We supply film crews who fly SLR cameras under eight-arm multicopters. They need a three-axis brushless camera gimbal that keeps the picture steady and also serves as the aircraft's landing gear.

1. Volume: 500 a year, as a middle-priced product.
2. Camera: an SLR with lens, 1.2 kg, body up to 150 mm wide, with a 1/4-20 tripod thread. Crews change bodies and lenses, and must be able to rebalance with hand tools.
3. Movement: endless pan, roll of at least 40° each way, tilt from level to straight down. Each axis reaches 100°/s.
4. Landing: the aircraft weighs 4.5 kg and has no legs. Touchdown must be cushioned, and any one foot must take 90 N upward without damage.
5. View: with the camera level, no landing gear in the picture at any heading, for lenses up to 90° across.
6. Size: at most 430 mm high, on a footprint of 700 x 600 mm.
7. Mass: 1.75 kg without camera and controller.
8. Aircraft interface: eight evenly spaced M3 points on a 214 mm circle, or on a 140 mm circle on some airframes. The middle 80 mm is open above.
9. Supply and commands: 12 V and 26 W from the aircraft; commands by serial line or PPM.
10. Use: outdoors in dry weather, with dust and rotor vibration. A bent leg must be replaceable in the field with hand tools.
11. Our shop: a general small-series maker with routers, mills, lathes, laser cutting, bending, welding, printing, moulding and anodising. Casting, extrusion, tube, bearings, motors and circuit boards come from suppliers. We do not cut carbon-fibre sheet.

**Design reasoning**

**What the landing asks for**

Flying is the mild case. Gimbal, camera and aircraft weigh about 7.7 kg, so each of three feet carries 25 N at rest. The 90 N on one foot governs. With the heel 288 mm from the pan axis it makes 90 x 0.288 = 25.9 N m, and the pan joint and the star plate above it must carry all of that.

**Legs that turn with the camera**

Legs fixed to the aircraft would spare the pan joint this moment, but the camera would pan across them. Retracting legs would need more drives and more mass. I hang the legs below the pan joint, so they keep their place beside the view.

Three legs stand at 120°, one straight behind. As drawn, the front feet then lie about 70° to the side of the lens direction, and still over 60° with post and arms slid fully back. Four legs on the same radius would bring the nearer front toe in to about 53°, and add a leg's mass.

**A frame that slides to balance**

Geared servos would hold an unbalanced camera, but their backlash shows in the picture. Direct-drive motors have none, and need a balanced load. The rated 0.17 N m holds 1.2 kg only 0.17 / (1.2 x 9.81) = 14 mm off the axis. Lenses vary by more than that, so a fixed cast or welded yoke loses.

The frame is carbon tube, 25 mm outside and 23.5 inside, held in split clamps. Post, arms and camera mount slide when loosened. Slotted tilt bars set the camera tube 39 to 112 mm below the tilt axis. The camera rail moves 34 mm forward and 27 back, where a screw head in a pocket stops it. The yoke sits 4 mm toward the idler, against the tilt motor's weight.

**One height for every joint**

Except on the legs, a pair of clamp halves is 32 mm high and its screws are 32 mm apart. Two plates on a clamp pair therefore make a cage that also houses a 24 mm high motor. Hub, roll joint and tilt joint all use this. The tilt axis has a motor on one side and a 6 mm pin in a flanged bearing on the other.

**Pan joint**

- Bearings: the centres are 26.9 mm apart, so each takes 25.9 / 0.0269 = 963 N. A 6902 has a static rating near 2.24 kN, a factor of 2.3. The 6802 used elsewhere is rated about half that and leaves too little for a shock.
- Shaft: 15 x 11 mm in 7075 aluminium, hollow for wires. At the front bearing the stress is 25,900 / 236 mm³ = 110 MPa. If the nut's thread carried the whole moment it would see about 170 MPa.
- Torque: about 3 kg turns at an average radius near 140 mm, or 0.06 kg m². The rated torque gives 2.8 rad/s², so 100°/s takes some 0.6 s.

**Roll and tilt joints**

Cradle and camera, 1.5 kg, sit 175 mm ahead of the front roll bearing and make 2.6 N m. The yoke adds about 0.5. Over bearings 28.9 mm apart that is some 110 N at the rear and 130 N at the front, easy for a 6802. Tilt shares the 1.5 kg between its motor and the idler.

All three axes use the same 56 mm stator, and the same magnet ring and bell. At 120°/s the back-voltage is about 0.39 x 2.1 = 0.8 V, so at the rated torque 12 V does not limit speed.

**Star, booms and legs**

The star plate takes the whole landing moment. I estimate 370 MPa in it, which phenolic laminate would not survive. It is 3 mm 7075 aluminium, yield 503 MPa, laser-cut and then routed from below to a 0.8 mm floor between ribs and a rim. Slots at its eight tips and holes at 70 mm radius meet the two aircraft patterns.

A boom sees 90 x (288 - 80) = 18.7 N m at its outer hub clamp: 18,700 / 336 mm³ = 56 MPa.

Each leg is two flat 2.5 mm aluminium trusses. They lean 2.5° on sloped clamps, from 30.5 mm apart at the boom to about 7 at the shock, so nothing needs bending. Phenolic of that thickness has roughly an eighth of the stiffness and would buckle far sooner. At half height one screw through an 18 mm spacer ties the two plates; without it they may buckle at some 75 N sideways.

The foot hinges at the toe, with a bought oil shock above the heel. The shock starts at 15 N and reaches 15 + 9 x 5.3 = 63 N at full stroke. A 90 N landing therefore uses the whole stroke and ends on the stop.

**How 500 a year is made**

- Short plates are routed from phenolic laminate, which needs no tooling and does not conduct.
- Plastic clamps number 34 halves a gimbal plus 12 sloped ones for the legs, or 23,000 a year. That pays for moulds in glass-filled nylon, with draft on every wall.
- Thirteen pairs on the post, at the joints and in the cradle are milled aluminium, which does not creep under its screws. The nylon ones do, so their grip on the booms and the yoke's tubes has to be tested over time and in summer heat.
- Motor bases, hubs and bearing holders are turned; each bearing seat is cut in one chucking with its mounting face.
- Tube, bearings, motor windings and magnets, shocks and slip ring are bought.

**Wires through an endless joint**

With the controller above the pan joint, nine motor wires and four sensor wires would have to cross it. I put it under the hub, on the turning side. Only two supply and four command wires then cross, through a six-way slip ring below the hollow shaft. The leads to the tilt motor and the sensor hang in slack loops at the roll joint, and the sensor's has a second loop at the tilt joint.

**Assembly and repair**

Motors and front plates are built aside. The hub closes over the pan motor and booms, and its front bearing is pressed on while the shaft's tail rests on an anvil. The slip ring's holder covers that tail, so it follows, then the controller. Post, roll cage, yoke, tilt joint, cradle and legs come next, then the star, and the cable ties last.

A leg comes off its boom with four screws; three more, and the one through the spacer at half height, part its plates. With the star off and its leads unplugged, the slip ring comes out downward after one set screw.

**Check against the brief**

The model does not yet include two changes due before release: its screws and its roll and tilt motors are not yet lightened, and its tilt bars can still meet the yoke.

- Volume and price: processes suit 500 a year; not costed, so the middle price is open until that is done.
- Camera: met. The bay is 215 mm wide, and a 150 mm body set 22 mm off centre for balance keeps 10 mm. The screw is 1/4-20.
- Rebalancing: met with hand tools for the 1.2 kg camera assumed, which takes 20 of the mount's 29 mm, 35 of the post's 39 and 8 of the arms' 13. The range for other bodies and lenses has yet to be worked out. Empty, roll needs about 0.31 N m, above the rated torque, so the gimbal must run loaded.
- Movement: met with the camera tube as drawn, 81 mm below the tilt axis: endless pan, ±45° roll and ±90° tilt. With the tube set lower than about 100 mm, the tilt bars meet the yoke's corner plates before the camera points straight down; sliding the arms back lowers that limit. Arms some 25 mm longer, or shorter slots in the bars, have to be worked out before release. The 100°/s is to be tested, pan above all.
- Landing: cushioned. 90 N on one foot is to be tested, and many times over, for at 370 MPa the star's laser-cut edges can start fatigue cracks. The star reaches its limit first, at an estimated 120 N. With its plates untied, a leg may buckle at some 75 N sideways; a drifting touchdown could reach that and tip the aircraft with its rotors turning. Tied at half height, a plate clamped at both ends buckles at about twice the load, but the toe strut or the plates' own strength may then give first. The new limit, which a drifting touchdown could still pass, has to be worked out and tested before release. The lower pan bearing's pilot presses on phenolic with 963 / (28 x 0.6) = 57 MPa if screw friction is ignored.
- View: met with the camera level; a 90° lens sees 50° off its axis at the corners. Looking straight down, the feet begin about 53° off the axis, so a leaning aircraft can bring them in.
- Size: met, 389 mm over the star's screw heads, on about 630 x 545 mm.
- Mass: missed. Star with pan rotor, hub with post and legs, yoke, and cradle add up to 190 + 1035 + 485 + 315 = 2025 g with electronics, some 0.2 kg over once the controller is taken off. Titanium screws and lighter roll and tilt motors might take that out, at a higher price and with less torque, and have to be worked out before release; or will the buyer accept about 1.96 kg?
- Aircraft interface: met on both circles; the centre screws stay within 55 mm.
- Supply: 12 V met. Three motors at 0.9 A would draw 32 W, so the controller's program caps the gimbal's whole draw at 26 W, and the three axes cannot all pull their peak at once; to be tested.
- Commands: serial and PPM both cross the slip ring; met.
- Weather: dry use only, with open windings and shielded bearings. Dust and vibration are to be tested, and with them how steady the picture stays.
- Field repair: met, with four screws for a whole leg and eight for one plate.
- Shop: met; plates are laminate or aluminium, and the carbon tube is bought cut to length.

design.py (build123d, millimetres) builds the pieces and their assembly, and ends with product, the parts list, where each made piece names the folder of its shop programs. Its other words: bodies: what moves as one, the first standing still; joins: how the copies of a body hold; joints: a tree, each at 0 in the pose drawn; flexible: thin and springy; stops: copies that meet at the end of a range; loops: pins that close a linkage; springs: their two ends; cables: drawn only; order: each copy with the way it comes from, and how far; show: about six seconds of the product at work; stands: false if it is held, hung or bolted down; mounted: what a wall, door or bench holds; hosted: borne by the machine named in part_of; part_of: the larger machine; yearly: how many are made in a year; spec: the ratings, loads, sizes and flows of such a product; drives: what moves each axis; tools: tool points with their payload. Part 1 of 2:

FILE: design.py
"""Three-axis brushless DSLR gimbal with a sprung tripod, built from routed plates, 25 mm tubes and split clamps."""
from collections import defaultdict
from math import acos, atan2, cos, degrees, hypot, radians, sin, tan

from build123d import *


# Stock and screws
LAMINATE = "phenolic laminate"
TUBE_D, TUBE_BORE = 25, 23.5  # roll-wrapped carbon fibre
THIN, THICK, BAR_T = 2.5, 3, 4  # plate thicknesses
M3, M3_PITCH, M3_CORE, M3_CLEAR, M3_WIDE, NUT_H, CAP_D = 3, 0.5, 2.5, 3.2, 3.4, 2.4, 5.5
EYE_R = 3.6  # plate round a screw hole
CHAMFER = 0.3

# Tube clamps
PITCH = 32  # between a clamp's screws, and the height of a pair
HALF = PITCH / 2
SPLIT = 0.3  # each half stops this short of the tube's axis, so that the screws squeeze
CLAMP_W, RING_D, BARREL_D, CROTCH_R = 6, 30, 6.8, 0.6
DRAFT, PLUG_DRAFT = 1, 0.6
BLOCK_L, SCALLOP_X, SCALLOP_R = 38, 9.6, 3.5
PLUG_HEAD, PLUG_DEEP, PLUG_WALL, PLUG_HOLE, PLUG_EDGE, PLUG_GRIP = 4, 10, 2, 8, 2.5, 1  # the soft spigot is oversize

# Skeleton
HEIGHT, BOOM_Z, AXIS_Z = 385, 350, 173
BOOM_ANGLES = (90, 210, 330)
BOOM_START, BOOM_L = 36, 180
HUB_CLAMPS, LEG_CLAMPS = (40, 80), (169, 210)
POST_Y, POST_L = 106, 120
POST_CLAMPS = (26, 47, 62)  # below the boom's axis
ARM_X, YOKE_SHIFT = 145, -4  # the yoke is set toward the idler, against the tilt motor's weight
CROSS_L, ARM_L = 262, 175
CORNER_ARM, CORNER_CROSS = 25, (18.5, 39)  # clamps from the crossing of the tubes
TILT_Y, TILT_POSE, STAR_POSE = -84, 6, 16
BAY, DROP = 215, 81  # between the bars; camera tube below the tilt axis

# Star plate: one point, along its middle line
STAR_POINTS = 8
STAR_EDGE = ((54.5, 9.5, 7), (68, 21.5, -10))
STAR_TIP, STAR_TIP_R, STAR_SLOT = 109.5, 5.5, 4.5
STAR_NOTCH, STAR_NOTCH_R = 48.5, 4.6
STAR_HOLE, STAR_PAIR, STAR_PAIR_D = 70, (54.5, 5.7), 6.5
STAR_SCREW_R, STAR_CROSS, STAR_CENTRE_D = 23, (8, 24), 4
STAR_FLOOR, STAR_RIM = 0.8, 1.3
STAR_HOLLOW_END, STAR_RIB_ROOT, STAR_RIB_END = (96, 0, 6), (32, 8.5, -4), (73, 0, 3)  # a rib runs from the solid middle past the point's inner hole

# Motor, measured along its axis from the base's mounting face
MOTOR_D, MOTOR_H, BASE_T = 63, 24, 1.5
BEARING_D, BEARING_W, INNER_RING_D = 24, 5, 17.9  # two 6802 ZZ each at roll and tilt
BOLT_R, POCKET, LIP_D = 15, 1, 22  # each outer ring stands out of its seat, as the pilot in a plate's pocket
BOSS_D, BOSS_BORE, SHOULDER_D, TAP_DEPTH, CORE_DEPTH = 32, 29, 36, 6.25, 7
BASE_VENT, BELL_VENT, VENTS = (24, 10), (19.5, 12), 8  # radius and diameter
STACK_Z, STACK_H, STATOR_D, YOKE_D = 8, 8, 56, 37
SLOTS, TOOTH_W, SHOE_W, SHOE_T = 24, 2, 5.8, 1
COIL_W, END_TURN = (4.6, 6.6), 3.5
POLES, MAGNET_W, AIR_GAP = 22, 6.5, 0.4
RING_Z, RING_TOP, RING_BORE = 8, 18.5, 60
BELL_WEB, BELL_SPIGOT, BELL_BOSS_D, BELL_SKIRT = 1.5, 2, 20, 57.5
GLUE, SLIP, PRESS = 0.05, 0.03, 0.03  # on the diameter
SEAT_GRIP, POCKET_PLAY = 0.01, 0.05  # M7, and a slip fit
SEAT_D, POCKET_D = BEARING_D - SEAT_GRIP, BEARING_D + POCKET_PLAY
SHAFT_D, SHAFT_BORE, BELL_SEAT_D, COLLAR_D = 15, 11, 16, 17.8  # j5 in the front bearing; the bore passes the slip ring's plugs
SHAFT_TAIL, GROOVE_D, GROOVE_W, SNAP_RING = -4, 14.5, 1.3, (1.5, 1.2)  # groove for a snap ring SW 15, and its width and thickness
JOURNAL_D, END_FLOAT = SHAFT_D - 0.01, 0.6  # the front bearing locates the shaft, which slides in the rear one
STACK_TOP, SHAFT_STEP = STACK_Z + STACK_H, RING_TOP - BELL_SPIGOT
REAR_BEARING, FRONT_BEARING = 0.1 - POCKET, PITCH + POCKET - BEARING_W
CLIP_Z, BOSS_FLOOR = REAR_BEARING - END_FLOAT, STACK_Z + 0.8
FRONT = PITCH + THIN  # outer face of a cage's front plate
HOLDER_D, HOLDER_Z = 36, 26.5
NOSE, HUB_Z, NUT_SEAT, SHAFT_END = FRONT_BEARING + BEARING_W, 37.5, 42.5, 45.5  # the hubs pass 1.35 over the holder's screw heads
SET_Z, SET_L, FLAT_W, FLAT_DEEP, THREAD_Z = 40, 4, 4, 0.5, 41.3  # set screw, its flat, and the end of the thread
FINE, ROUND_NUT_D, NUT_SLOT = 1, 20, (2, 1.2)  # slotted nut M15 x 1
NECK_D, HUB_D, SOCKET_D = 20.5, 23.5, 20.5  # neck and boss of a hub, and room for the nut
PAN_FLANGE_D, PAN_FLANGE_T, PAN_SCALLOP_D, WIRE_WAY = 54, 4, 18, (6, 2.5)
PAN_TOP = HEIGHT - THICK - BOOM_Z + HALF
ROLL_SPIGOT, ROLL_SPIGOT_D = 2, 24
PIN_D, PIN_FINE, PIN_HEAD, PIN_HEAD_D = 6, 0.75, 3, 8.8  # the idler's pin, with an M6 x 0.75 end for a thin nut

# Pan motor: its bearings take the landing's moment
PAN_BEARING_D, PAN_BEARING_W, PAN_INNER_RING_D = 28, 7, 19.2  # two 6902 ZZ
PAN_BOLT_R, PAN_LIP_D, PAN_HOLDER_D, PAN_NECK_D = 17, 26, 40, 30.5  # base and holder each have a flange that is tapped through, beside a neck
PAN_SEAT_D, PAN_POCKET_D = PAN_BEARING_D - SEAT_GRIP, PAN_BEARING_D + POCKET_PLAY
PAN_FRONT_BEARING = NOSE - PAN_BEARING_W
PAN_BASE_T, PAN_BASE_FLATS, PAN_SHOULDER_D, PAN_SHOULDER_Z = 4, 33, 34, 7  # the flange stays under the windings
PAN_HOLDER_T, PAN_HOLDER_Z = 4.5, 25

# Cages and connectors
CAGE_R, CAGE_CLAMPS, CAGE_TUBE, CAGE_WAIST = 39.5, (41, 86), 37, (43, 10)
STANDOFF_R, STANDOFF_D, STANDOFF_ANGLES = 35.5, 5, (72, 144, 216, 288)
STANDOFF_TAP, STANDOFF_DRILL, STANDOFF_PLAY = 5.5, 7, 0.05  # a standoff's ends sit in pockets, and dowel the two plates in line
PAN_STANDOFFS = (30, 150)
CAGE_WINDOW, NECK_WINDOW = (25.5, 11, 50), (31, 22)  # radius, width and angle; length and width
HUB_REACH, HUB_HALF, HUB_ROOT, HUB_WINDOW = 84, 20, 45.5, (26, 22)
IDLER_CLAMP, IDLER_TUBE, IDLER_TIP_R = 30, 27, 9.5
IDLER_WINDOW = ((11, -6.5), (25.5, -13), (25.5, 13), (11, 6.5))
IDLER_BEARING_D, IDLER_RING_D, IDLER_FLANGE = 13, 8.9, (15, 1.1)  # F686 ZZ
IDLER_SEAT_D = IDLER_BEARING_D - PRESS
IDLER_BEARING = PITCH - IDLER_FLANGE[1]
IDLER_NOSE = IDLER_BEARING + BEARING_W
CORNER_WAIST = (6, 17.4, -4)
STRAP_W = 8
ROLL_PLATE = 39
TIE_Z, TIE_BULGE, TIE_W, TIE_T, TIE_HEAD = 62, 27, 3.6, 1.2, (6.4, 4.6, 6.2)

# Cradle
BAR_W, BAR_TOP, BAR_SLOT = 9, 52, (47, -58)
PIVOT_T, PIVOT_EAR, RECESS_R = 8, 7, 3.5
PIVOT_WAIST, PIVOT_NOTCH = (24, 18), (22, 27)  # between the side recesses, and their length; length of the end notches, and between them
BAR_X = (BAY + BAR_W) / 2
PIVOT_MID = ARM_X + HALF - BAR_X
CAMERA_TUBE_L = BAY + 2 * BAR_W
BALANCE = (-22, 0, 10)  # where a camera of 1.2 kg, an estimate, offsets the cradle and the tilt motor
# Settings for that camera: the mount 20 toward the idler balances roll (29 are free); the post 35 and the arms 8 to the rear balance pan (39 and 13 are free)
MOUNT_X, MOUNT_T, MOUNT_SIZE, MOUNT_WINDOW = 33.5, 4, (74, 42), (32, 24)
KEEPER_SCREWS = ((24, -16.5), (24, 16.5), (MOUNT_X, 0))
KEEPER_EDGE, KEEPER_R, KEEPER_WINDOW = 17, 3.5, ((21.5, -12.5), (29.5, 0), (21.5, 12.5))
RAIL_L, RAIL_W, RAIL_T, RAIL_FOOT, RAIL_FLANGE = 104, 33, 6, 39, 1.5  # its top stands clear above the keepers' screws
RAIL_TRAVEL, STOP_Y, RAIL_POCKET = (-34, 27), -17, (28, 4.2)  # a screw's head in a pocket under the rail stops it both ways
KEEPER_HEEL, KEEPER_GAP, RAIL_PLAY = 27.5, 0.3, 0.2
CAMERA_SCREW_Y, CAMERA_THREAD, CAMERA_PITCH, CAMERA_PROUD = 34, 6.35, 1.27, 4.5  # 1/4-20 UNC, ISO 1222
CAMERA_HEAD, CAMERA_RECESS, CAMERA_WAIST = (12, 3), (13, 3.5), 4.6  # the head is sunk, and passes over the base
CAMERA_RUN_OUT = RAIL_T + 0.2

# Legs and feet: radius from the pan axis and height
LEG_T = 2.5
LEAN, LEG_HALF = 2.5, 15.25
KNEE, SHOCK_TOP, SHOCK_FOOT = ((284.5, 98), (291.5, 81)), (282.5, 76), (287.5, 14.5)
TOE, HEEL, INSTEP = (355, 50), (288, 4.5), (315, 23)
PIVOT_R, HEAD_WINDOW = 4.5, (34, 26)
LEG_THROAT, LEG_HOLLOW, LEG_NECK = (290.3, 98, 3.5), (274, 92, -3), (219.6, 333.5, -6)
LEG_WINDOWS = (((181, 330.5), (207.7, 330.5), (251, 207)), ((185.3, 305), (241.5, 190.5), (251.5, 195.5), (188.5, 306.5)),
               ((244, 185.5), (279.3, 109), (284.8, 110.5), (257.3, 192)))
STRUT_WINDOW = ((294, 91.5), (297.5, 77.5), (335, 62))
FOOT_RELIEF, FOOT_CROWN = (296, 23, -3.5), (304, 27, 3)
FORK = 7  # between the foot plates, and between the leg plates at the shock
KNEE_SPACER, SPOT_D, SPOT_DEEP = 3, 7.5, 0.25  # spot faces square to the screws
LEG_TIE, LEG_SPACER = (253, 202), 18  # ties a leg's plates at half height, where the outer chord is widest
BUSH_D, BUSH_FLANGE_D, BUSH_FLANGE, BUSH_PLAY, SPACER_D = 5, 7, 1.9, 0.04, 6
SHOCK_L = hypot(SHOCK_TOP[0] - SHOCK_FOOT[0], SHOCK_TOP[1] - SHOCK_FOOT[1])
SHOCK_D, SHOCK_BODY, SHOCK_EYE_D, COLLAR = 13.5, (12, 39), 8.5, (17.5, 29, 31)  # from the upper eye
SHOCK_BORE, SHOCK_ROD, PISTON_T, STROKE = 10, 3, 2.5, 9
SHOCK_EYE = (5.1, 2.8)  # bore and width: loose on its bushes, so that the toe's hinge takes the side load
SPRING_D, SPRING_WIRE, SPRING_TURNS, SPRING_L, SEAT_T = 19, 1.8, 4, 20, 1.5  # 22.8 long when free, 5.3 N/mm: 15 N as fitted, 62 N at full stroke
LANDING = 90  # N on a heel, an estimate: gimbal, camera and a 4.5 kg aircraft touch down on one foot
FOOT_SWING = 7.2  # within the shock's stroke

# Electrics
CONTROLLER_T, PCB_T, PCB_STAND = 2, 1.6, 6
SLIP_D, SLIP_L, SLIP_STUB_D, SLIP_STUB_L = 12.5, 15.5, 5, 5  # capsule slip ring
SLIP_TOP = SHAFT_TAIL - 1.5
SLIP_FLANGE, SLIP_FLANGE_D, SLIP_CUP_D, SLIP_CUP_END = 1.5, 41, 21.5, -9.5
SLIP_RECESS, SLIP_LIP_D = (18.5, -4.7), 11.5  # room for the shaft's tail, and the lip that the ring stops on
SLIP_SET_Z, SLIP_SET_ANGLE = -7.2, 270  # the set screw is reached between the front booms
COUPLING_L, COUPLING_GRIP = 3.5, 0.2
CONTROLLER = (-44, -26, 20, 44)  # edges of the board
CONTROLLER_HOLE, PCB_R = SLIP_D + 2.5, 2
PLUGS = {"supply": (-38, -10), "command": (-39.5, -19.5), "pan": (-36, 39.5), "roll": (-20, 39.5), "tilt": (-4, 39.5), "sensor": (11, 39.5)}
PLUG_H = {"supply": 7, "command": 4.3, "pan": 6, "roll": 6, "tilt": 6, "sensor": 6}  # JST XH, GH and PH
SENSOR, SENSOR_SCREW = (-21.5, -6.5, 21.5, 4.5), (17.5, 16.5)
SENSOR_PLUG, SENSOR_PLUG_H, SHIM = (-9.5, 0), 4.3, 0.8
INLET, INLET_SCREW, INLET_STAND, FEED_ANGLE = (15, -15.5, 43.5, 23.5), (18.5, 11), 3.5, 135  # the inlet board hangs under the pan hub's flange
RING_SUPPLY, RING_COMMAND = (31, 4.3, 3.3), (30.7, -4.8, 2.2)  # mouths of its two sockets for the slip ring, and their height
WIRE_D, FLAT_LEAD, LEAD_D, LEAD_R = 1.3, 0.8, 2.4, 16.5  # a tie draws the leads to this radius, against the clamps beside it
LEAD_TIE_W, LEAD_TIE_T, LEAD_TIE_HEAD = 2.5, 1, (5, 3.6, 4.7)
ARM_TIE_Y, MOUNT_TIE_ANGLE, POST_SLACK = 17, -56, 8  # ties and slack leave arms, mount and post free to slide for balancing
TILT_LOOP_X, TILT_LOOP_R = 120.5, 31


def polar(r, angle):
    return r * cos(radians(angle)), r * sin(radians(angle))


def turned(x, y, angle):
    return polar(hypot(x, y), degrees(atan2(y, x)) + angle)


def belt(*circles):
    """The outline of a belt laid anticlockwise round circles (x, y, radius); a negative radius is a hollow."""
    normals = []
    for (x0, y0, r0), (x1, y1, r1) in zip(circles, circles[1:] + circles[:1]):
        normals.append(degrees(atan2(y1 - y0, x1 - x0) - acos((r0 - r1) / hypot(x1 - x0, y1 - y0))))
    edges = []
    for k, (x, y, r) in enumerate(circles):
        before, after, (nx, ny, nr) = normals[k - 1], normals[k], circles[(k + 1) % len(circles)]
        sweep = (after - before) % 360 - (360 if r < 0 else 0)
        arc = [Vector(x, y) + Vector(polar(r, a)) for a in (before, before + sweep / 2, after)]
        edges += [Edge.make_three_point_arc(*arc), Edge.make_line(arc[2], Vector(nx, ny) + Vector(polar(nr, after)))]
    return Face(Wire(edges))


def window(points, r=1.5):
    with BuildSketch() as opening:
        Polygon(*points, align=None)
        fillet(opening.vertices(), r)
    return opening.sketch


def corners(profile):
    """The half section (radius, z) of a round piece; a third number is the corner's chamfer."""
    points = []
    for k, (r, z, *edge) in enumerate(profile):
        here = Vector(r, z)
        sides = [Vector(profile[j % len(profile)][:2]) for j in (k - 1, k + 1)]
        points += [here + (side - here).normalized() * edge[0] for side in sides] if edge else [here]
    return [(p.X, p.Y) for p in points]


def lathe(profile):
    return Plane.XZ * Face(Wire.make_polygon(corners(profile)))


def bolt_circle(r=BOLT_R):
    return [polar(r, 45 + 90 * k) for k in range(4)]


def leg_side(z):
    """From a leg's middle plane to the inner face of its plates."""
    return LEG_HALF + (z - BOOM_Z) * tan(radians(LEAN))


def leg_grip(z):
    """Between the outer spot faces of a leg."""
    return round(2 * (leg_side(z) + LEG_T - SPOT_DEEP), 1)


# Each screw through a leg: place, width between the outer spot faces, and between the inner ones
LEG_SCREWS = [((r, z), leg_grip(z), None) for r in LEG_CLAMPS for z in (BOOM_Z + HALF, BOOM_Z - HALF)]
LEG_SCREWS += [*[(at, leg_grip(at[1]), THICK + 2 * KNEE_SPACER) for at in KNEE], (SHOCK_TOP, leg_grip(SHOCK_TOP[1]), FORK), (LEG_TIE, leg_grip(LEG_TIE[1]), LEG_SPACER)]


# Plates

def star_outline(flank, end, between=()):
    """A belt round all points; flank holds the circles of one point's side, from the root outward."""
    point = [*between, *[(x, -y, r) for x, y, r in flank], end, *flank[::-1]]
    return belt(*[(*turned(x, y, 360 / STAR_POINTS * (k + 0.5)), r) for k in range(STAR_POINTS) for x, y, r in point])


def star_edge(end, inset=0):
    return star_outline([(x, y, r - inset) for x, y, r in STAR_EDGE], end, [(*polar(STAR_NOTCH, -180 / STAR_POINTS), -STAR_NOTCH_R - inset)])


def star_hollow():
    """What lies between the rim and the ribs."""
    return star_edge(STAR_HOLLOW_END, STAR_RIM) - star_outline([STAR_RIB_ROOT], STAR_RIB_END)


def star_blank():
    """The flat star, before it is hollowed."""
    step, outline = 360 / STAR_POINTS, star_edge((STAR_TIP, 0, STAR_TIP_R))
    with BuildPart() as plate:
        extrude(outline, THICK)
        with BuildSketch():
            with PolarLocations(0, STAR_POINTS, step / 2):
                with Locations((STAR_TIP - STAR_SLOT / 2, 0)):
                    SlotCenterToCenter(STAR_SLOT, M3_CLEAR)
                with Locations((STAR_HOLE, 0)):
                    Circle(M3_CLEAR / 2)
                with Locations(STAR_PAIR, (STAR_PAIR[0], -STAR_PAIR[1])):
                    Circle(STAR_PAIR_D / 2)
            with PolarLocations(sum(STAR_CROSS) / 2, 4):
                SlotCenterToCenter(STAR_CROSS[1] - STAR_CROSS[0], M3_CLEAR)
            with PolarLocations(STAR_SCREW_R, 4, 45):
                Circle(M3_CLEAR / 2)
            Circle(STAR_CENTRE_D / 2)
        extrude(amount=THICK, mode=Mode.SUBTRACT)
    return plate.part


def make_star_plate():
    """The star, hollowed from below."""
    blank, hollow = star_blank(), star_hollow()
    with BuildPart() as plate:
        add(blank)
        extrude(hollow, THICK - STAR_FLOOR, dir=(0, 0, 1), mode=Mode.SUBTRACT)
    return plate.part


def with_motor_seat(blank, standoffs, lip_d, pocket_d, bolt_r):
    """A cage plate's middle: pocket for a bearing's outer ring, four screws for the motor or the holder, and pockets for the standoffs."""
    with BuildPart() as plate:
        add(blank)
        with Locations((0, 0, THIN)):
            CounterBoreHole(lip_d / 2, pocket_d / 2, POCKET)
        with Locations(*[(*polar(STANDOFF_R, a), THIN) for a in standoffs]):
            CounterBoreHole(M3_CLEAR / 2, STANDOFF_D / 2, POCKET)
        with Locations(*bolt_circle(bolt_r)):
            Hole(M3_CLEAR / 2)
    return plate.part


def make_hub_plate():
    tip, root = (HUB_REACH - EYE_R, HUB_HALF - EYE_R, EYE_R), (HUB_ROOT + 2.7, HUB_HALF + 10, -10)
    arm = [(root[0], -root[1], root[2]), (tip[0], -tip[1], tip[2]), tip, root]
    outline = belt(*[(*turned(x, y, a), r) for a in BOOM_ANGLES for x, y, r in arm])
    with BuildPart() as plate:
        extrude(outline, THIN)
        with BuildSketch():
            with PolarLocations(sum(HUB_CLAMPS) / 2, 3, BOOM_ANGLES[0]):
                RectangleRounded(*HUB_WINDOW, 3)
                with GridLocations(HUB_CLAMPS[1] - HUB_CLAMPS[0], PITCH, 2, 2):
                    Circle(M3_CLEAR / 2)
        extrude(amount=THIN, mode=Mode.SUBTRACT)
    return with_motor_seat(plate.part, PAN_STANDOFFS, PAN_LIP_D, PAN_POCKET_D, PAN_BOLT_R)


def make_cage_plate():
    waist, r = CAGE_WAIST
    side = HALF + EYE_R + r
    outline = belt((0, 0, CAGE_R), (waist, -side, -r), (CAGE_CLAMPS[1], -HALF, EYE_R), (CAGE_CLAMPS[1], HALF, EYE_R), (waist, side, -r))
    ring, width, span = CAGE_WINDOW
    with BuildPart() as plate:
        extrude(outline, THIN)
        with BuildSketch():
            for k in range(4):
                SlotArc(Edge.make_circle(ring, start_angle=90 * k - span / 2, end_angle=90 * k + span / 2), width)
            with Locations((sum(CAGE_CLAMPS) / 2, 0)):
                RectangleRounded(*NECK_WINDOW, 3)
                with GridLocations(CAGE_CLAMPS[1] - CAGE_CLAMPS[0], PITCH, 2, 2):
                    Circle(M3_CLEAR / 2)
        extrude(amount=THIN, mode=Mode.SUBTRACT)
    return with_motor_seat(plate.part, STANDOFF_ANGLES, LIP_D, POCKET_D, BOLT_R)


def make_idler_plate():
    outline, opening = belt((0, 0, IDLER_TIP_R), (IDLER_CLAMP, -HALF, EYE_R), (IDLER_CLAMP, HALF, EYE_R)), window(IDLER_WINDOW)
    with BuildPart() as plate:
        extrude(outline, THIN)
        extrude(opening, THIN, mode=Mode.SUBTRACT)
        Hole(IDLER_SEAT_D / 2)
        with Locations((IDLER_CLAMP, -HALF), (IDLER_CLAMP, HALF)):
            Hole(M3_CLEAR / 2)
    return plate.part


def make_corner_plate():
    holes = [(-HALF, CORNER_ARM), *[(u, HALF) for u in CORNER_CROSS], (HALF, CORNER_ARM)]
    outline = belt((*holes[0], EYE_R), CORNER_WAIST, *[(*hole, EYE_R) for hole in holes[1:]])
    with BuildPart() as plate:
        extrude(outline, THIN)
        with Locations(*holes):
            Hole(M3_CLEAR / 2)
    return plate.part


def make_post_strap():
    with BuildPart() as strap:
        with BuildSketch():
            with Locations(((POST_CLAMPS[-1] - HALF) / 2, 0)):
                SlotCenterToCenter(POST_CLAMPS[-1] + HALF, STRAP_W)
        extrude(amount=THIN)
        with Locations(*[(x, 0) for x in (-HALF, HALF, *POST_CLAMPS)]):
            Hole(M3_CLEAR / 2)
    return strap.part


def make_tilt_bar():
    top, bottom = BAR_TOP - BAR_W / 2, -DROP - HALF
    with BuildPart() as bar:
        with BuildSketch():
            with Locations(((top + bottom) / 2, 0)):
                SlotCenterToCenter(top - bottom, BAR_W)
            with Locations((sum(BAR_SLOT) / 2, 0)):
                SlotCenterToCenter(BAR_SLOT[0] - BAR_SLOT[1], M3_CLEAR, mode=Mode.SUBTRACT)
        extrude(amount=BAR_T)
        with Locations((bottom, 0), (bottom + PITCH, 0)):
            Hole(M3_CLEAR / 2)
    return bar.part


def leg_blank():
    """The flat truss; its origin is level with the boom's axis."""
    def flat(r, z, *more):
        return (r, (z - BOOM_Z) / cos(radians(LEAN)), *more)

    (inner, outer), top, low = LEG_CLAMPS, BOOM_Z + HALF, BOOM_Z - HALF
    outline = belt(*[flat(*c) for c in ((inner, top, EYE_R), (inner, low, EYE_R), LEG_HOLLOW, (*SHOCK_TOP, PIVOT_R), (*KNEE[1], PIVOT_R), LEG_THROAT, LEG_NECK, (outer, top, EYE_R))])
    openings = [window([flat(*p) for p in points]) for points in LEG_WINDOWS]
    with BuildPart() as plate:
        extrude(outline, LEG_T)
        for opening in openings:
            extrude(opening, LEG_T, dir=(0, 0, 1), mode=Mode.SUBTRACT)
        with BuildSketch():
            with Locations(((inner + outer) / 2, 0)):
                RectangleRounded(*HEAD_WINDOW, 2)
        extrude(amount=LEG_T, mode=Mode.SUBTRACT)
    return plate.part


def make_leg_plate_right():
    blank, square = leg_blank(), Rot(-LEAN, 0, 0) * Pos(0, -BOOM_Z, -LEG_HALF)
    with BuildPart() as plate:
        add(blank)
        for (r, z), outside, inside in LEG_SCREWS:
            with Locations(square * Pos(r, z, outside / 2)):
                Cylinder(M3_CLEAR / 2, 4 * LEG_T, mode=Mode.SUBTRACT)
                Cylinder(SPOT_D / 2, LEG_T, align=(Align.CENTER, Align.CENTER, Align.MIN), mode=Mode.SUBTRACT)
            if inside:
                with Locations(square * Pos(r, z, inside / 2)):
                    Cylinder(SPOT_D / 2, LEG_T, align=(Align.CENTER, Align.CENTER, Align.MAX), mode=Mode.SUBTRACT)
    return plate.part


def make_leg_plate_left():
    right = make_leg_plate_right()
    with BuildPart() as plate:
        mirror(right, Plane.XY)
    return plate.part


def make_toe_strut():
    outline, opening = belt((*KNEE[0], PIVOT_R), (*KNEE[1], PIVOT_R), (*TOE, PIVOT_R)), window(STRUT_WINDOW)
    with BuildPart() as strut:
        extrude(outline, THICK)
        extrude(opening, THICK, mode=Mode.SUBTRACT)
        with Locations(*KNEE):
            Hole(M3_CLEAR / 2)
        with Locations(TOE):
            Hole(BUSH_D / 2)
    return strut.part


def make_foot_plate():
    outline = belt((*HEEL, PIVOT_R), (*TOE, PIVOT_R), FOOT_CROWN, FOOT_RELIEF, (*SHOCK_FOOT, PIVOT_R))
    with BuildPart() as plate:
        extrude(outline, THICK)
        with Locations(HEEL, INSTEP, TOE, SHOCK_FOOT):
            Hole(M3_CLEAR / 2)
    return plate.part


# Tubes, clamps and plugs

def tube(length):
    with BuildPart() as piece:
        with BuildSketch():
            Circle(TUBE_D / 2)
            Circle(TUBE_BORE / 2, mode=Mode.SUBTRACT)
        extrude(amount=length)
    return piece.part


def make_boom_tube():
    return tube(BOOM_L)


def make_arm_tube():
    return tube(ARM_L)


def make_post_tube():
    return tube(POST_L)


def make_cross_tube():
    return tube(CROSS_L)


def make_camera_tube():
    return tube(CAMERA_TUBE_L)


def clamp_seat(height, lean):
    return Plane.XY.offset(height).rotated((0, -lean, 0))


def core_pins():
    """The two screw holes of a moulded clamp, which widen toward the split."""
    with BuildPart() as pins:
        with BuildSketch(Plane.XY.offset(HALF + 1)):
            with GridLocations(PITCH, 0, 2, 1):
                Circle(M3_CLEAR / 2)
        extrude(amount=-HALF - 1, taper=-DRAFT)
    return pins.part


def moulded_clamp(height, lean):
    """Half a clamp: a saddle between two screw barrels, whose tops lie in one plane."""
    seat, pins = clamp_seat(height, lean), core_pins()
    with BuildPart() as clamp:
        with BuildSketch(Plane.XY.offset(SPLIT)):
            Rectangle(PITCH, CLAMP_W)
        extrude(amount=HALF, taper=DRAFT)
        Cylinder(RING_D / 2, CLAMP_W + 1, rotation=(90, 0, 0), mode=Mode.INTERSECT)
        with BuildSketch(Plane.XY.offset(SPLIT)):
            with GridLocations(PITCH, 0, 2, 1):
                Circle(BARREL_D / 2)
        extrude(amount=height + 1, taper=DRAFT)
        fillet(clamp.edges().filter_by(GeomType.BSPLINE), CROTCH_R)
        split(bisect_by=seat, keep=Keep.BOTTOM)
        Cylinder(TUBE_D / 2, 2 * CLAMP_W, rotation=(90, 0, 0), mode=Mode.SUBTRACT)
        add(pins, mode=Mode.SUBTRACT)
    return clamp.part


def make_plastic_clamp():
    return moulded_clamp(HALF, 0)


def make_leg_clamp():
    return moulded_clamp(LEG_HALF, LEAN)


def make_metal_clamp():
    with BuildPart() as clamp:
        with BuildSketch(Plane.XZ):
            with Locations((0, (HALF + SPLIT) / 2)):
                Rectangle(BLOCK_L, HALF - SPLIT)
            Circle(TUBE_D / 2, mode=Mode.SUBTRACT)
            with Locations((-SCALLOP_X, HALF), (SCALLOP_X, HALF)):
                Circle(SCALLOP_R, mode=Mode.SUBTRACT)
        extrude(amount=CLAMP_W / 2, both=True)
        with GridLocations(PITCH, 0, 2, 1):
            Hole(M3_CLEAR / 2)
    return clamp.part


def make_tube_plug():
    root, taper = (TUBE_BORE + PLUG_GRIP) / 2, tan(radians(PLUG_DRAFT))
    section = lathe([(PLUG_HOLE / 2, PLUG_HEAD), (PLUG_HOLE / 2, PLUG_HEAD - PLUG_WALL), (root - PLUG_WALL - 0.2, PLUG_HEAD - PLUG_WALL, 0.6), (root - PLUG_WALL, -PLUG_DEEP),
                     (root - PLUG_DEEP * taper, -PLUG_DEEP, 0.6), (root, 0), (TUBE_D / 2, 0), (TUBE_D / 2 - PLUG_HEAD * taper, PLUG_HEAD)])
    with BuildPart() as plug:
        revolve(section)
        fillet(plug.faces().sort_by(Axis.Z)[-1].outer_wire().edges(), PLUG_EDGE)
    return plug.part


# Motor

def threaded_end(d):
    """The seat of a hub, and the thread for its nut."""
    return [((d - SLIP) / 2, THREAD_Z), (d / 2, THREAD_Z), (d / 2, SHAFT_END, 0.5)]


def shaft_section(front):
    """Its collar reaches from the bell to the front bearing, which begins at front."""
    return [(SHAFT_BORE / 2, SHAFT_TAIL, CHAMFER), (JOURNAL_D / 2, SHAFT_TAIL, CHAMFER), (JOURNAL_D / 2, CLIP_Z - GROOVE_W), (GROOVE_D / 2, CLIP_Z - GROOVE_W), (GROOVE_D / 2, CLIP_Z), (JOURNAL_D / 2, CLIP_Z),
            (JOURNAL_D / 2, SHAFT_STEP), ((BELL_SEAT_D + PRESS) / 2, SHAFT_STEP, 0.2), ((BELL_SEAT_D + PRESS) / 2, MOTOR_H), (COLLAR_D / 2, MOTOR_H), (COLLAR_D / 2, front), (SHAFT_D / 2, front),
            (SHAFT_D / 2, NOSE), ((SHAFT_D - SLIP) / 2, NOSE), *threaded_end(SHAFT_D), (SHAFT_BORE / 2, SHAFT_END, CHAMFER)]


STATOR_BOSS = [((BOSS_D - GLUE) / 2, STACK_Z), ((BOSS_D - GLUE) / 2, STACK_TOP, CHAMFER), (BOSS_BORE / 2, STACK_TOP, CHAMFER), (BOSS_BORE / 2, BOSS_FLOOR)]
BASE_SECTION = [(SEAT_D / 2, 0, CHAMFER), (MOTOR_D / 2, 0, CHAMFER), (MOTOR_D / 2, BASE_T, CHAMFER), (SHOULDER_D / 2, BASE_T), (SHOULDER_D / 2, STACK_Z), *STATOR_BOSS,
                (LIP_D / 2, BOSS_FLOOR), (LIP_D / 2, REAR_BEARING + BEARING_W), (SEAT_D / 2, REAR_BEARING + BEARING_W)]
BELL_SECTION = [(BELL_SEAT_D / 2, SHAFT_STEP), (BELL_BOSS_D / 2, SHAFT_STEP), (BELL_BOSS_D / 2, MOTOR_H - BELL_WEB), (BELL_SKIRT / 2, MOTOR_H - BELL_WEB), (BELL_SKIRT / 2, SHAFT_STEP),
                ((RING_BORE - GLUE) / 2, SHAFT_STEP, CHAMFER), ((RING_BORE - GLUE) / 2, RING_TOP), (MOTOR_D / 2, RING_TOP), (MOTOR_D / 2, MOTOR_H, 1), (BELL_SEAT_D / 2, MOTOR_H, CHAMFER)]
HOLDER_SECTION = [(LIP_D / 2, HOLDER_Z), (HOLDER_D / 2, HOLDER_Z, CHAMFER), (HOLDER_D / 2, PITCH, CHAMFER), (SEAT_D / 2, PITCH, CHAMFER), (SEAT_D / 2, FRONT_BEARING), (LIP_D / 2, FRONT_BEARING)]
PAN_BASE_SECTION = [(PAN_SEAT_D / 2, 0, CHAMFER), (PAN_HOLDER_D / 2, 0, CHAMFER), (PAN_HOLDER_D / 2, PAN_BASE_T, CHAMFER), (PAN_NECK_D / 2, PAN_BASE_T), (PAN_NECK_D / 2, PAN_SHOULDER_Z),
                    (PAN_SHOULDER_D / 2, PAN_SHOULDER_Z), (PAN_SHOULDER_D / 2, STACK_Z), *STATOR_BOSS, (PAN_LIP_D / 2, BOSS_FLOOR), (PAN_LIP_D / 2, REAR_BEARING + PAN_BEARING_W),
                    (PAN_SEAT_D / 2, REAR_BEARING + PAN_BEARING_W)]
PAN_HOLDER_SECTION = [(PAN_LIP_D / 2, PAN_HOLDER_Z), (PAN_NECK_D / 2, PAN_HOLDER_Z, CHAMFER), (PAN_NECK_D / 2, PITCH - PAN_HOLDER_T), (PAN_HOLDER_D / 2, PITCH - PAN_HOLDER_T, CHAMFER),
                      (PAN_HOLDER_D / 2, PITCH, CHAMFER), (PAN_SEAT_D / 2, PITCH, CHAMFER), (PAN_SEAT_D / 2, PAN_FRONT_BEARING), (PAN_LIP_D / 2, PAN_FRONT_BEARING)]
PIN_SECTION = [(0, IDLER_BEARING - PIN_HEAD), (PIN_HEAD_D / 2, IDLER_BEARING - PIN_HEAD, CHAMFER), (PIN_HEAD_D / 2, IDLER_BEARING), (PIN_D / 2, IDLER_BEARING), (PIN_D / 2, IDLER_NOSE),
               ((PIN_D - SLIP) / 2, IDLER_NOSE), *threaded_end(PIN_D), (0, SHAFT_END)]
HUB_NOSE = [(SHAFT_D / 2, NUT_SEAT), (SHAFT_D / 2, NOSE, CHAMFER), (COLLAR_D / 2, NOSE), (COLLAR_D / 2, NOSE + 1), (NECK_D / 2, NOSE + 1, CHAMFER), (NECK_D / 2, HUB_Z)]
PAN_HUB_SECTION = [*HUB_NOSE, (HUB_D / 2, HUB_Z, CHAMFER), (HUB_D / 2, PAN_TOP - PAN_FLANGE_T), (PAN_FLANGE_D / 2, PAN_TOP - PAN_FLANGE_T, CHAMFER), (PAN_FLANGE_D / 2, PAN_TOP, CHAMFER),
                   (SOCKET_D / 2, PAN_TOP, CHAMFER), (SOCKET_D / 2, NUT_SEAT)]
ROLL_HUB_SECTION = [*HUB_NOSE, (HOLDER_D / 2, HUB_Z, CHAMFER), (HOLDER_D / 2, NUT_SEAT, CHAMFER), ((ROLL_SPIGOT_D - GLUE) / 2, NUT_SEAT), ((ROLL_SPIGOT_D - GLUE) / 2, NUT_SEAT + ROLL_SPIGOT, CHAMFER),
                    (SOCKET_D / 2, NUT_SEAT + ROLL_SPIGOT, CHAMFER), (SOCKET_D / 2, NUT_SEAT)]
STANDOFF_L = PITCH + 2 * POCKET
STANDOFF_END = [(0, STANDOFF_DRILL), (M3_CORE / 2, STANDOFF_DRILL), (M3_CORE / 2, STANDOFF_TAP), (M3 / 2, STANDOFF_TAP), (M3 / 2, 0), ((STANDOFF_D - STANDOFF_PLAY) / 2, 0, 0.2),
                ((STANDOFF_D - STANDOFF_PLAY) / 2, POCKET + 0.5), (STANDOFF_D / 2, POCKET + 1)]
STANDOFF_SECTION = STANDOFF_END + [(r, STANDOFF_L - z, *edge) for r, z, *edge in STANDOFF_END[::-1]]


def make_motor_base():
    section = lathe(BASE_SECTION)
    with BuildPart() as base:
        revolve(section)
        with PolarLocations(BASE_VENT[0], VENTS, 180 / VENTS):
            Hole(BASE_VENT[1] / 2)
        with Locations(*bolt_circle()):
            Hole(M3_CORE / 2, CORE_DEPTH)
            Hole(M3 / 2, TAP_DEPTH)
    return base.part


def make_pan_motor_base():
    section = lathe(PAN_BASE_SECTION)
    with BuildPart() as base:
        revolve(section)
        with BuildSketch():
            Circle(PAN_HOLDER_D)
            Rectangle(PAN_BASE_FLATS, PAN_BASE_FLATS, mode=Mode.SUBTRACT)
        extrude(amount=PAN_BASE_T, mode=Mode.SUBTRACT)
        with Locations(*bolt_circle(PAN_BOLT_R)):
            Hole(M3 / 2, PAN_BASE_T)
    return base.part


def make_motor_bell():
    section = lathe(BELL_SECTION)
    with BuildPart() as bell:
        revolve(section)
        with PolarLocations(BELL_VENT[0], VENTS):
            Hole(BELL_VENT[1] / 2)
    return bell.part


def with_flat(section, d):
    with BuildPart() as shaft:
        revolve(section)
        with Locations((d - FLAT_DEEP, 0, SET_Z)):
            Box(d, d, FLAT_W, mode=Mode.SUBTRACT)
    return shaft.part


def make_motor_shaft():
    return with_flat(lathe(shaft_section(FRONT_BEARING)), SHAFT_D)


def make_pan_motor_shaft():
    return with_flat(lathe(shaft_section(PAN_FRONT_BEARING)), SHAFT_D)


def make_idler_pin():
    return with_flat(lathe(PIN_SECTION), PIN_D)


def sleeve(bore, outside, length, z=0):
    with BuildPart() as piece:
        with BuildSketch(Plane.XY.offset(z)):
            Circle(outside / 2)
            Circle(bore / 2, mode=Mode.SUBTRACT)
        extrude(amount=length)
    return piece.part


def bearing_holder(section, bolt_r):
    with BuildPart() as holder:
        revolve(section)
        with Locations(*bolt_circle(bolt_r)):
            Hole(M3 / 2)
    return holder.part


def make_bearing_holder():
    return bearing_holder(lathe(HOLDER_SECTION), BOLT_R)


def make_pan_bearing_holder():
    return bearing_holder(lathe(PAN_HOLDER_SECTION), PAN_BOLT_R)


def set_screw_hole(reach, z=SET_Z, angle=0):
    return Rot(0, 0, angle) * Pos(reach / 2, 0, z) * Rot(0, 90, 0) * Cylinder(M3 / 2, reach)


def pan_hub_screws():
    """Four for the star and two for the inlet board."""
    return [*[polar(STAR_SCREW_R, 90 * k) for k in range(4)], *[turned(INLET_SCREW[0], side * INLET_SCREW[1], FEED_ANGLE) for side in (-1, 1)]]


def make_pan_hub():
    section, tapped, (width, depth) = lathe(PAN_HUB_SECTION), set_screw_hole(HUB_D), WIRE_WAY
    with BuildPart() as hub:
        revolve(section)
        add(tapped, mode=Mode.SUBTRACT)
        with Locations(*pan_hub_screws()):
            Hole(M3 / 2)
        with PolarLocations(PAN_FLANGE_D / 2, 4, FEED_ANGLE):
            Hole(PAN_SCALLOP_D / 2)
        with BuildSketch(Plane.XY.offset(PAN_TOP)):
            with PolarLocations(PAN_FLANGE_D / 2, 1, FEED_ANGLE):
                Rectangle(PAN_FLANGE_D, width)
        extrude(amount=-depth, mode=Mode.SUBTRACT)
    return hub.part


def make_roll_hub():
    section, tapped = lathe(ROLL_HUB_SECTION), set_screw_hole(HOLDER_D)
    with BuildPart() as hub:
        revolve(section)
        add(tapped, mode=Mode.SUBTRACT)
        with Locations(*bolt_circle()):
            Hole(M3 / 2)
    return hub.part


def make_standoff():
    section = lathe(STANDOFF_SECTION)
    with BuildPart() as standoff:
        revolve(section)
    return standoff.part


def make_stator_core():
    with BuildPart() as core:
        with BuildSketch(Plane.XY.offset(STACK_Z)):
            Circle(YOKE_D / 2)
            with PolarLocations((STATOR_D + BOSS_D) / 4, SLOTS):
                Rectangle((STATOR_D - BOSS_D) / 2, TOOTH_W)
            with PolarLocations(STATOR_D / 2, SLOTS):
                Rectangle(2 * SHOE_T, SHOE_W)
            Circle(STATOR_D / 2, mode=Mode.INTERSECT)
            Circle(BOSS_D / 2, mode=Mode.SUBTRACT)
        extrude(amount=STACK_H)
    return core.part


def make_stator_winding():
    ends, middle = (YOKE_D / 2 + 0.1, STATOR_D / 2 - SHOE_T), STACK_Z + STACK_H / 2
    with BuildPart() as coil:
        for r, width in zip(ends, COIL_W):
            with BuildSketch(Plane((r, 0, middle), (0, 0, 1), (1, 0, 0))):
                SlotOverall(STACK_H + END_TURN + width - COIL_W[0] + 1.5, width)
        loft()
        with Locations((STATOR_D / 2, 0, middle)):
            Box(STATOR_D, TOOTH_W, STACK_H, mode=Mode.SUBTRACT)
    links = sleeve(YOKE_D, YOKE_D + 4, 1.5, STACK_Z - 2)
    with BuildPart() as winding:
        add(links)
        with PolarLocations(0, SLOTS):
            add(coil.part)
    return winding.part


def make_magnet_ring():
    steel, face = sleeve(RING_BORE, MOTOR_D, RING_TOP - RING_Z, RING_Z), STATOR_D / 2 + AIR_GAP
    with BuildPart() as ring:
        add(steel)
        with BuildSketch(Plane.XY.offset(RING_Z)):
            with PolarLocations(face + 1, POLES):
                Rectangle(2, MAGNET_W)
        extrude(amount=STACK_H)
    return ring.part


def make_inner_ring():
    return sleeve(SHAFT_D, INNER_RING_D, BEARING_W)


def make_outer_ring():
    return sleeve(INNER_RING_D + 0.2, BEARING_D, BEARING_W)


def make_pan_inner_ring():
    return sleeve(SHAFT_D, PAN_INNER_RING_D, PAN_BEARING_W)


def make_pan_outer_ring():
    return sleeve(PAN_INNER_RING_D + 0.2, PAN_BEARING_D, PAN_BEARING_W)


def make_idler_inner_ring():
    return sleeve(PIN_D, IDLER_RING_D, BEARING_W)


def make_idler_outer_ring():
    ring, flange = sleeve(IDLER_RING_D + 0.2, IDLER_BEARING_D, BEARING_W), sleeve(IDLER_RING_D + 0.2, *IDLER_FLANGE)
    with BuildPart() as outer:
        add([ring, flange])
    return outer.part


def make_snap_ring():
    width, thickness = SNAP_RING
    with BuildPart() as ring:
        with BuildSketch():
            Circle(GROOVE_D / 2 + width)
            Circle(GROOVE_D / 2, mode=Mode.SUBTRACT)
            with Locations((GROOVE_D / 2, 0)):
                Rectangle(GROOVE_D / 2, 3, mode=Mode.SUBTRACT)
        extrude(amount=thickness)
    return ring.part


def make_shaft_nut():
    blank, (width, depth) = sleeve(SHAFT_D, ROUND_NUT_D, SHAFT_END - NUT_SEAT), NUT_SLOT
    with BuildPart() as round_nut:
        add(blank)
        with BuildSketch(round_nut.faces().sort_by(Axis.Z)[-1]):
            with PolarLocations(ROUND_NUT_D / 2, 4):
                Rectangle(ROUND_NUT_D / 2, width)
        extrude(amount=-depth, mode=Mode.SUBTRACT)
    return round_nut.part


# Roll output and cradle

def make_roll_plate():
    with BuildPart() as plate:
        with BuildSketch():
            RectangleRounded(ROLL_PLATE, ROLL_PLATE, (ROLL_PLATE - PITCH) / 2)
        extrude(amount=THICK)
        Hole(ROLL_SPIGOT_D / 2)
        with Locations(*bolt_circle()):
            Hole(M3_CLEAR / 2)
        with GridLocations(PITCH, PITCH, 2, 2):
            Hole(M3 / 2)
    return plate.part


def pivot_block(nose, nose_d, bore):
    """Clamped between two tilt bars; its screws run along x through four ears, and its nose bears on a bearing's inner ring."""
    tapped = set_screw_hole(HUB_D)
    boss = lathe([(0, nose), (nose_d / 2, nose), (nose_d / 2, HUB_Z), (HUB_D / 2, HUB_Z), (HUB_D / 2, PIVOT_MID), (0, PIVOT_MID)])
    with BuildPart() as block:
        with BuildSketch(Plane.XY.offset(PIVOT_MID)):
            Rectangle(PITCH, PITCH + PIVOT_EAR)
            with GridLocations(PITCH + PIVOT_WAIST[0], 0, 2, 1):
                RectangleRounded(PITCH, PIVOT_WAIST[1], RECESS_R, mode=Mode.SUBTRACT)
            with GridLocations(0, PITCH + PIVOT_NOTCH[1], 1, 2):
                RectangleRounded(PIVOT_NOTCH[0], PITCH, RECESS_R, mode=Mode.SUBTRACT)
        extrude(amount=PIVOT_T / 2, both=True)
        revolve(boss)
        with Locations((0, 0, PIVOT_MID + PIVOT_T / 2)):
            CounterBoreHole(bore / 2, SOCKET_D / 2, PIVOT_MID + PIVOT_T / 2 - NUT_SEAT)
        with Locations((0, -HALF, PIVOT_MID), (0, HALF, PIVOT_MID)):
            Cylinder(M3_WIDE / 2, PITCH, rotation=(0, 90, 0), mode=Mode.SUBTRACT)
        add(tapped, mode=Mode.SUBTRACT)
    return block.part


def make_drive_block():
    return pivot_block(NOSE, COLLAR_D, SHAFT_D)


def make_idler_block():
    return pivot_block(IDLER_NOSE, PIN_HEAD_D, PIN_D)


def make_camera_base():
    with BuildPart() as base:
        with BuildSketch():
            RectangleRounded(*MOUNT_SIZE, KEEPER_R)
            RectangleRounded(*MOUNT_WINDOW, 4, mode=Mode.SUBTRACT)
        extrude(amount=MOUNT_T)
        with GridLocations(2 * MOUNT_X, PITCH, 2, 2):
            Hole(M3_CLEAR / 2)
        with Locations(*[(side * x, y) for x, y in (*KEEPER_SCREWS, SENSOR_SCREW) for side in (-1, 1)], (0, STOP_Y)):
            Hole(M3 / 2)
    return base.part

def make_rail_keeper():
    (x, y), tip = KEEPER_SCREWS[1:]
    outline = belt((KEEPER_EDGE + KEEPER_R, y, KEEPER_R), (KEEPER_EDGE + KEEPER_R, -y, KEEPER_R), (x, -y, KEEPER_R), (*tip, KEEPER_R), (x, y, KEEPER_R))
    opening = window(KEEPER_WINDOW)
    with BuildPart() as keeper:
        extrude(outline, THICK)
        extrude(opening, THICK, mode=Mode.SUBTRACT)
        with Locations(*KEEPER_SCREWS):
            Hole(M3_CLEAR / 2)
        Box(RAIL_FOOT + RAIL_PLAY, RAIL_L, 2 * RAIL_FLANGE, mode=Mode.SUBTRACT)
        Box(2 * KEEPER_HEEL, RAIL_L, 2 * KEEPER_GAP, mode=Mode.SUBTRACT)  # it stands on its heel, and its lip pinches the rail's foot
    return keeper.part


def make_camera_rail():
    (ahead, back), (width, depth) = RAIL_TRAVEL, RAIL_POCKET
    with BuildPart() as rail:
        with BuildSketch():
            RectangleRounded(RAIL_FOOT, RAIL_L, 3)
        extrude(amount=RAIL_FLANGE)
        with BuildSketch():
            RectangleRounded(RAIL_W, RAIL_L, 2)
        extrude(amount=RAIL_T)
        with BuildSketch():
            with Locations((0, STOP_Y - (ahead + back) / 2)):
                RectangleRounded(width, back - ahead + CAP_D, 8)
        extrude(amount=depth, mode=Mode.SUBTRACT)
        with Locations(Pos(0, CAMERA_SCREW_Y) * Rot(180, 0, 0)):
            CounterBoreHole(CAMERA_THREAD / 2, CAMERA_RECESS[0] / 2, CAMERA_RECESS[1])
    return rail.part


def make_camera_screw():
    """Captive: screwed through the rail's thread, it turns free on its waist and draws the camera down."""
    (d, height), seat, tip = CAMERA_HEAD, CAMERA_RECESS[1], RAIL_T + CAMERA_PROUD
    section = lathe([(0, seat - height), (d / 2, seat - height, 0.5), (d / 2, seat), (CAMERA_WAIST / 2, seat), (CAMERA_WAIST / 2, CAMERA_RUN_OUT), (CAMERA_THREAD / 2, CAMERA_RUN_OUT),
                     (CAMERA_THREAD / 2, tip, 0.6), (0, tip)])
    with BuildPart() as screw:
        revolve(section)
        with Locations((0, 0, seat - height)):
            Box(d, 1.6, height, mode=Mode.SUBTRACT)
    return screw.part


# Feet

BUSH_SECTION = [(M3_CLEAR / 2, 0), ((BUSH_D - BUSH_PLAY) / 2, 0, 0.2), ((BUSH_D - BUSH_PLAY) / 2, FORK / 2 - BUSH_FLANGE), (BUSH_FLANGE_D / 2, FORK / 2 - BUSH_FLANGE), (BUSH_FLANGE_D / 2, FORK / 2), (M3_CLEAR / 2, FORK / 2)]


def make_pivot_bush():
    section = lathe(BUSH_SECTION)
    with BuildPart() as bush:
        revolve(section)
    return bush.part


def make_foot_spacer():
    return sleeve(M3_CLEAR, SPACER_D, FORK)


# The shock lies along z from its upper eye, fully extended
PISTON_Z = SHOCK_BODY[1] - 3 - PISTON_T
SEAT_Z = COLLAR[2] + SPRING_L


def shock_eye(z, toward):
    with BuildPart() as eye:
        with BuildSketch(Plane.XZ):
            with Locations((0, z)):
                Circle(SHOCK_EYE_D / 2)
            with Locations((0, (z + toward) / 2)):
                Rectangle(SHOCK_EYE_D - 3, abs(toward - z))
            with Locations((0, z)):
                Circle(SHOCK_EYE[0] / 2, mode=Mode.SUBTRACT)
        extrude(amount=SHOCK_EYE[1] / 2, both=True)
    return eye.part


def make_shock_cap():
    eye, neck = shock_eye(0, SHOCK_BODY[0]), lathe([(0, 6.5), (3, 6.5, 1), (3, SHOCK_BODY[0]), (0, SHOCK_BODY[0])])
    with BuildPart() as cap:
        add(eye)
        revolve(neck)
    return cap.part


def make_shock_body():
    (top, bottom), roof = SHOCK_BODY, PISTON_Z - STROKE
    section = lathe([(0, top), (SHOCK_D / 2, top, 1.5), (SHOCK_D / 2, bottom, 1), (SHOCK_ROD / 2 + 0.03, bottom), (SHOCK_ROD / 2 + 0.03, PISTON_Z + PISTON_T), (SHOCK_BORE / 2, PISTON_Z + PISTON_T),
                     (SHOCK_BORE / 2, roof), (SHOCK_BORE / 2 - 1, roof), (SHOCK_BORE / 2 - 1, top + 2), (0, top + 2)])
    with BuildPart() as body:
        revolve(section)
    return body.part


def make_shock_collar():
    return sleeve(SHOCK_D, COLLAR[0], COLLAR[2] - COLLAR[1], COLLAR[1])


def make_shock_rod():
    eye, piston, rod = shock_eye(SHOCK_L, SEAT_Z), SHOCK_BORE / 2 - 0.03, SHOCK_ROD / 2
    section = lathe([(0, PISTON_Z), (piston, PISTON_Z), (piston, PISTON_Z + PISTON_T), (rod, PISTON_Z + PISTON_T), (rod, SEAT_Z - 2), (SPRING_D / 2 - SPRING_WIRE - 0.3, SEAT_Z - 2, 0.5),
                     (SPRING_D / 2 - SPRING_WIRE - 0.3, SEAT_Z), (SPRING_D / 2 - 0.3, SEAT_Z), (SPRING_D / 2 - 0.3, SEAT_Z + SEAT_T, 0.8), (0, SEAT_Z + SEAT_T)])
    with BuildPart() as piece:
        revolve(section)
        add(eye)
    return piece.part


def make_shock_spring():
    rise = SPRING_L - SPRING_WIRE
    path = Edge.make_helix(rise / SPRING_TURNS, rise, (SPRING_D - SPRING_WIRE) / 2, (0, 0, SPRING_WIRE / 2))
    with BuildPart() as spring:
        with BuildSketch(Plane(path @ 0, z_dir=path % 0)):
            Circle(SPRING_WIRE / 2)
        sweep(path=path, is_frenet=True)
    return spring.part


# Electrics

def board(edges, thickness, holes):
    x0, y0, x1, y1 = edges
    with BuildPart() as pcb:
        with BuildSketch():
            with Locations(((x0 + x1) / 2, (y0 + y1) / 2)):
                RectangleRounded(x1 - x0, y1 - y0, PCB_R)
        extrude(amount=thickness)
        for x, y, d in holes:
            with Locations((x, y)):
                Hole(d / 2)
    return pcb.part


def make_controller_board():
    return board(CONTROLLER, CONTROLLER_T, [(0, 0, CONTROLLER_HOLE), *[(*p, M3_CLEAR) for p in bolt_circle(PAN_BOLT_R)]])


def make_sensor_board():
    return board(SENSOR, PCB_T, [(side * SENSOR_SCREW[0], 0, M3_CLEAR) for side in (-1, 1)])


def make_inlet_board():
    return board(INLET, PCB_T, [(INLET_SCREW[0], side * INLET_SCREW[1], M3_CLEAR) for side in (-1, 1)])


SLIP_HOLDER_SECTION = [(SLIP_RECESS[0] / 2, -THIN, CHAMFER), (SLIP_RECESS[0] / 2, SLIP_RECESS[1]), (SLIP_LIP_D / 2, SLIP_RECESS[1]), (SLIP_LIP_D / 2, SLIP_TOP), ((SLIP_D + GLUE) / 2, SLIP_TOP),
                       ((SLIP_D + GLUE) / 2, SLIP_CUP_END, CHAMFER), (SLIP_CUP_D / 2, SLIP_CUP_END, CHAMFER), (SLIP_CUP_D / 2, -THIN - SLIP_FLANGE), (SLIP_FLANGE_D / 2, -THIN - SLIP_FLANGE, CHAMFER),
                       (SLIP_FLANGE_D / 2, -THIN)]


def make_slip_ring_holder():
    """A set screw holds the ring, which comes out downward through the controller with its leads and plugs."""
    section, tapped = lathe(SLIP_HOLDER_SECTION), set_screw_hole(SLIP_CUP_D, SLIP_SET_Z, SLIP_SET_ANGLE)
    with BuildPart() as holder:
        revolve(section)
        add(tapped, mode=Mode.SUBTRACT)
        with Locations(*bolt_circle(PAN_BOLT_R)):
            Hole(M3_CLEAR / 2)
    return holder.part


def make_slip_ring_case():
    low, bore = SLIP_TOP - SLIP_L, SLIP_STUB_D / 2 + 0.05
    section = lathe([(bore, SLIP_TOP), (bore, low + 1.5), (bore - 0.5, low + 1.5), (bore - 0.5, low), (SLIP_D / 2, low, 0.5), (SLIP_D / 2, SLIP_TOP, CHAMFER)])
    with BuildPart() as case:
        revolve(section)
    return case.part


def make_slip_ring_rotor():
    low, top = SLIP_TOP - SLIP_L + 1.6, SLIP_TOP + SLIP_STUB_L
    section = lathe([(0, low), (SLIP_STUB_D / 2, low), (SLIP_STUB_D / 2, top, CHAMFER), (0, top)])
    with BuildPart() as rotor:
        revolve(section)
    return rotor.part


def make_coupling():
    """Soft bush, squeezed between the pan shaft's bore and the slip ring's stub: it turns the rotor and loads it no other way."""
    return sleeve(SLIP_STUB_D - COUPLING_GRIP, SHAFT_BORE + COUPLING_GRIP, COUPLING_L, SHAFT_TAIL)


def make_cable_tie():
    """Round the neck of the roll cage, with room for the leads at both sides."""
    x, y = HALF + EYE_R, HALF + THIN
    with BuildPart() as tie:
        with BuildSketch():
            for grow, mode in ((TIE_T, Mode.ADD), (0, Mode.SUBTRACT)):
                with BuildLine():
                    for side in (-1, 1):
                        Line((-x - grow / 2, side * (y + grow)), (x + grow / 2, side * (y + grow)))
                        ThreePointArc((side * (x + grow / 2), -y - grow), (side * (TIE_BULGE + grow), 0), (side * (x + grow / 2), y + grow))
                make_face(mode=mode)
        extrude(amount=TIE_W / 2, both=True)
        with Locations((x / 2, y + TIE_HEAD[1] / 2)):
            Box(*TIE_HEAD)
    return tie.part


def make_lead_tie():
    """Round a tube and the leads that lie along it at +x."""
    outer, inner = [belt((0, 0, TUBE_D / 2 + grow), *[(LEAD_R, side * LEAD_D / 2, LEAD_D / 2 + 0.1 + grow) for side in (-1, 1)]) for grow in (LEAD_TIE_T, 0)]
    with BuildPart() as tie:
        extrude(outer, LEAD_TIE_W / 2, both=True)
        extrude(inner, LEAD_TIE_W / 2, both=True, mode=Mode.SUBTRACT)
        with Locations((0, (TUBE_D + LEAD_TIE_T + LEAD_TIE_HEAD[1]) / 2)):
            Box(*LEAD_TIE_HEAD)
    return tie.part


# Standard parts

def with_socket(section, key, depth):
    with BuildPart() as screw:
        revolve(section)
        with BuildSketch(screw.faces().sort_by(Axis.Z)[-1]):
            RegularPolygon(key / 2, 6, major_radius=False)
        extrude(amount=-depth, mode=Mode.SUBTRACT)
    return screw.part


def make_button_screw(length):
    """ISO 7380 M3, with its origin under the head."""
    with BuildSketch(Plane.XZ) as section:
        with BuildLine():
            Polyline((1.25, 1.65), (0, 1.65), (0, -length), (1.15, -length), (M3 / 2, 0.35 - length), (M3 / 2, 0), (2.85, 0), (2.85, 0.25))
            RadiusArc((2.85, 0.25), (1.25, 1.65), -2.6)
        make_face()
    return with_socket(section.sketch, 2, 1.2)


def make_cap_screw(length):
    """ISO 4762 M3."""
    return with_socket(lathe([(0, -length), (M3 / 2, -length, 0.35), (M3 / 2, 0), (CAP_D / 2, 0), (CAP_D / 2, 3, CHAMFER), (0, 3)]), 2.5, 1.6)


def make_set_screw(length):
    """ISO 4026 M3."""
    return with_socket(lathe([(0, -length), (M3 / 2, -length, 0.35), (M3 / 2, 0), (0, 0)]), 1.5, 2)


def nut(d, flats, height):
    with BuildPart() as piece:
        with BuildSketch():
            RegularPolygon(flats / 2, 6, major_radius=False)
            Circle(d / 2, mode=Mode.SUBTRACT)
        extrude(amount=height)
    return piece.part


def make_board_post():
    """Male-female hexagon standoff; the stud points to -z."""
    with BuildPart() as post:
        with BuildSketch():
            RegularPolygon(2.75, 6, major_radius=False)
        extrude(amount=PCB_STAND)
        Cylinder(M3 / 2, 8, align=(Align.CENTER, Align.CENTER, Align.MAX))
        with Locations((0, 0, PCB_STAND)):
            Hole(M3 / 2, PCB_STAND - 1)
    return post.part


# Where everything sits, what it moves with, and the order in which it goes together

places, bodies, joins, order, drives = defaultdict(list), defaultdict(list), [], [], []
bodies["star"] = []
UP, DOWN, FLIP, BUTTON = (0, 0, 1), (0, 0, -1), Rot(180, 0, 0), "Button screw"
CAGE_SET = {"base": "Motor base", "shaft": "Motor shaft", "holder": "Bearing holder", "bearing": "Bearing", "width": BEARING_W, "bolts": BOLT_R}
PAN_SET = {"base": "Pan motor base", "shaft": "Pan motor shaft", "holder": "Pan bearing holder", "bearing": "Pan bearing", "width": PAN_BEARING_W, "bolts": PAN_BOLT_R}


def frame(origin, x, z):
    return Location(Plane(origin, x, z))
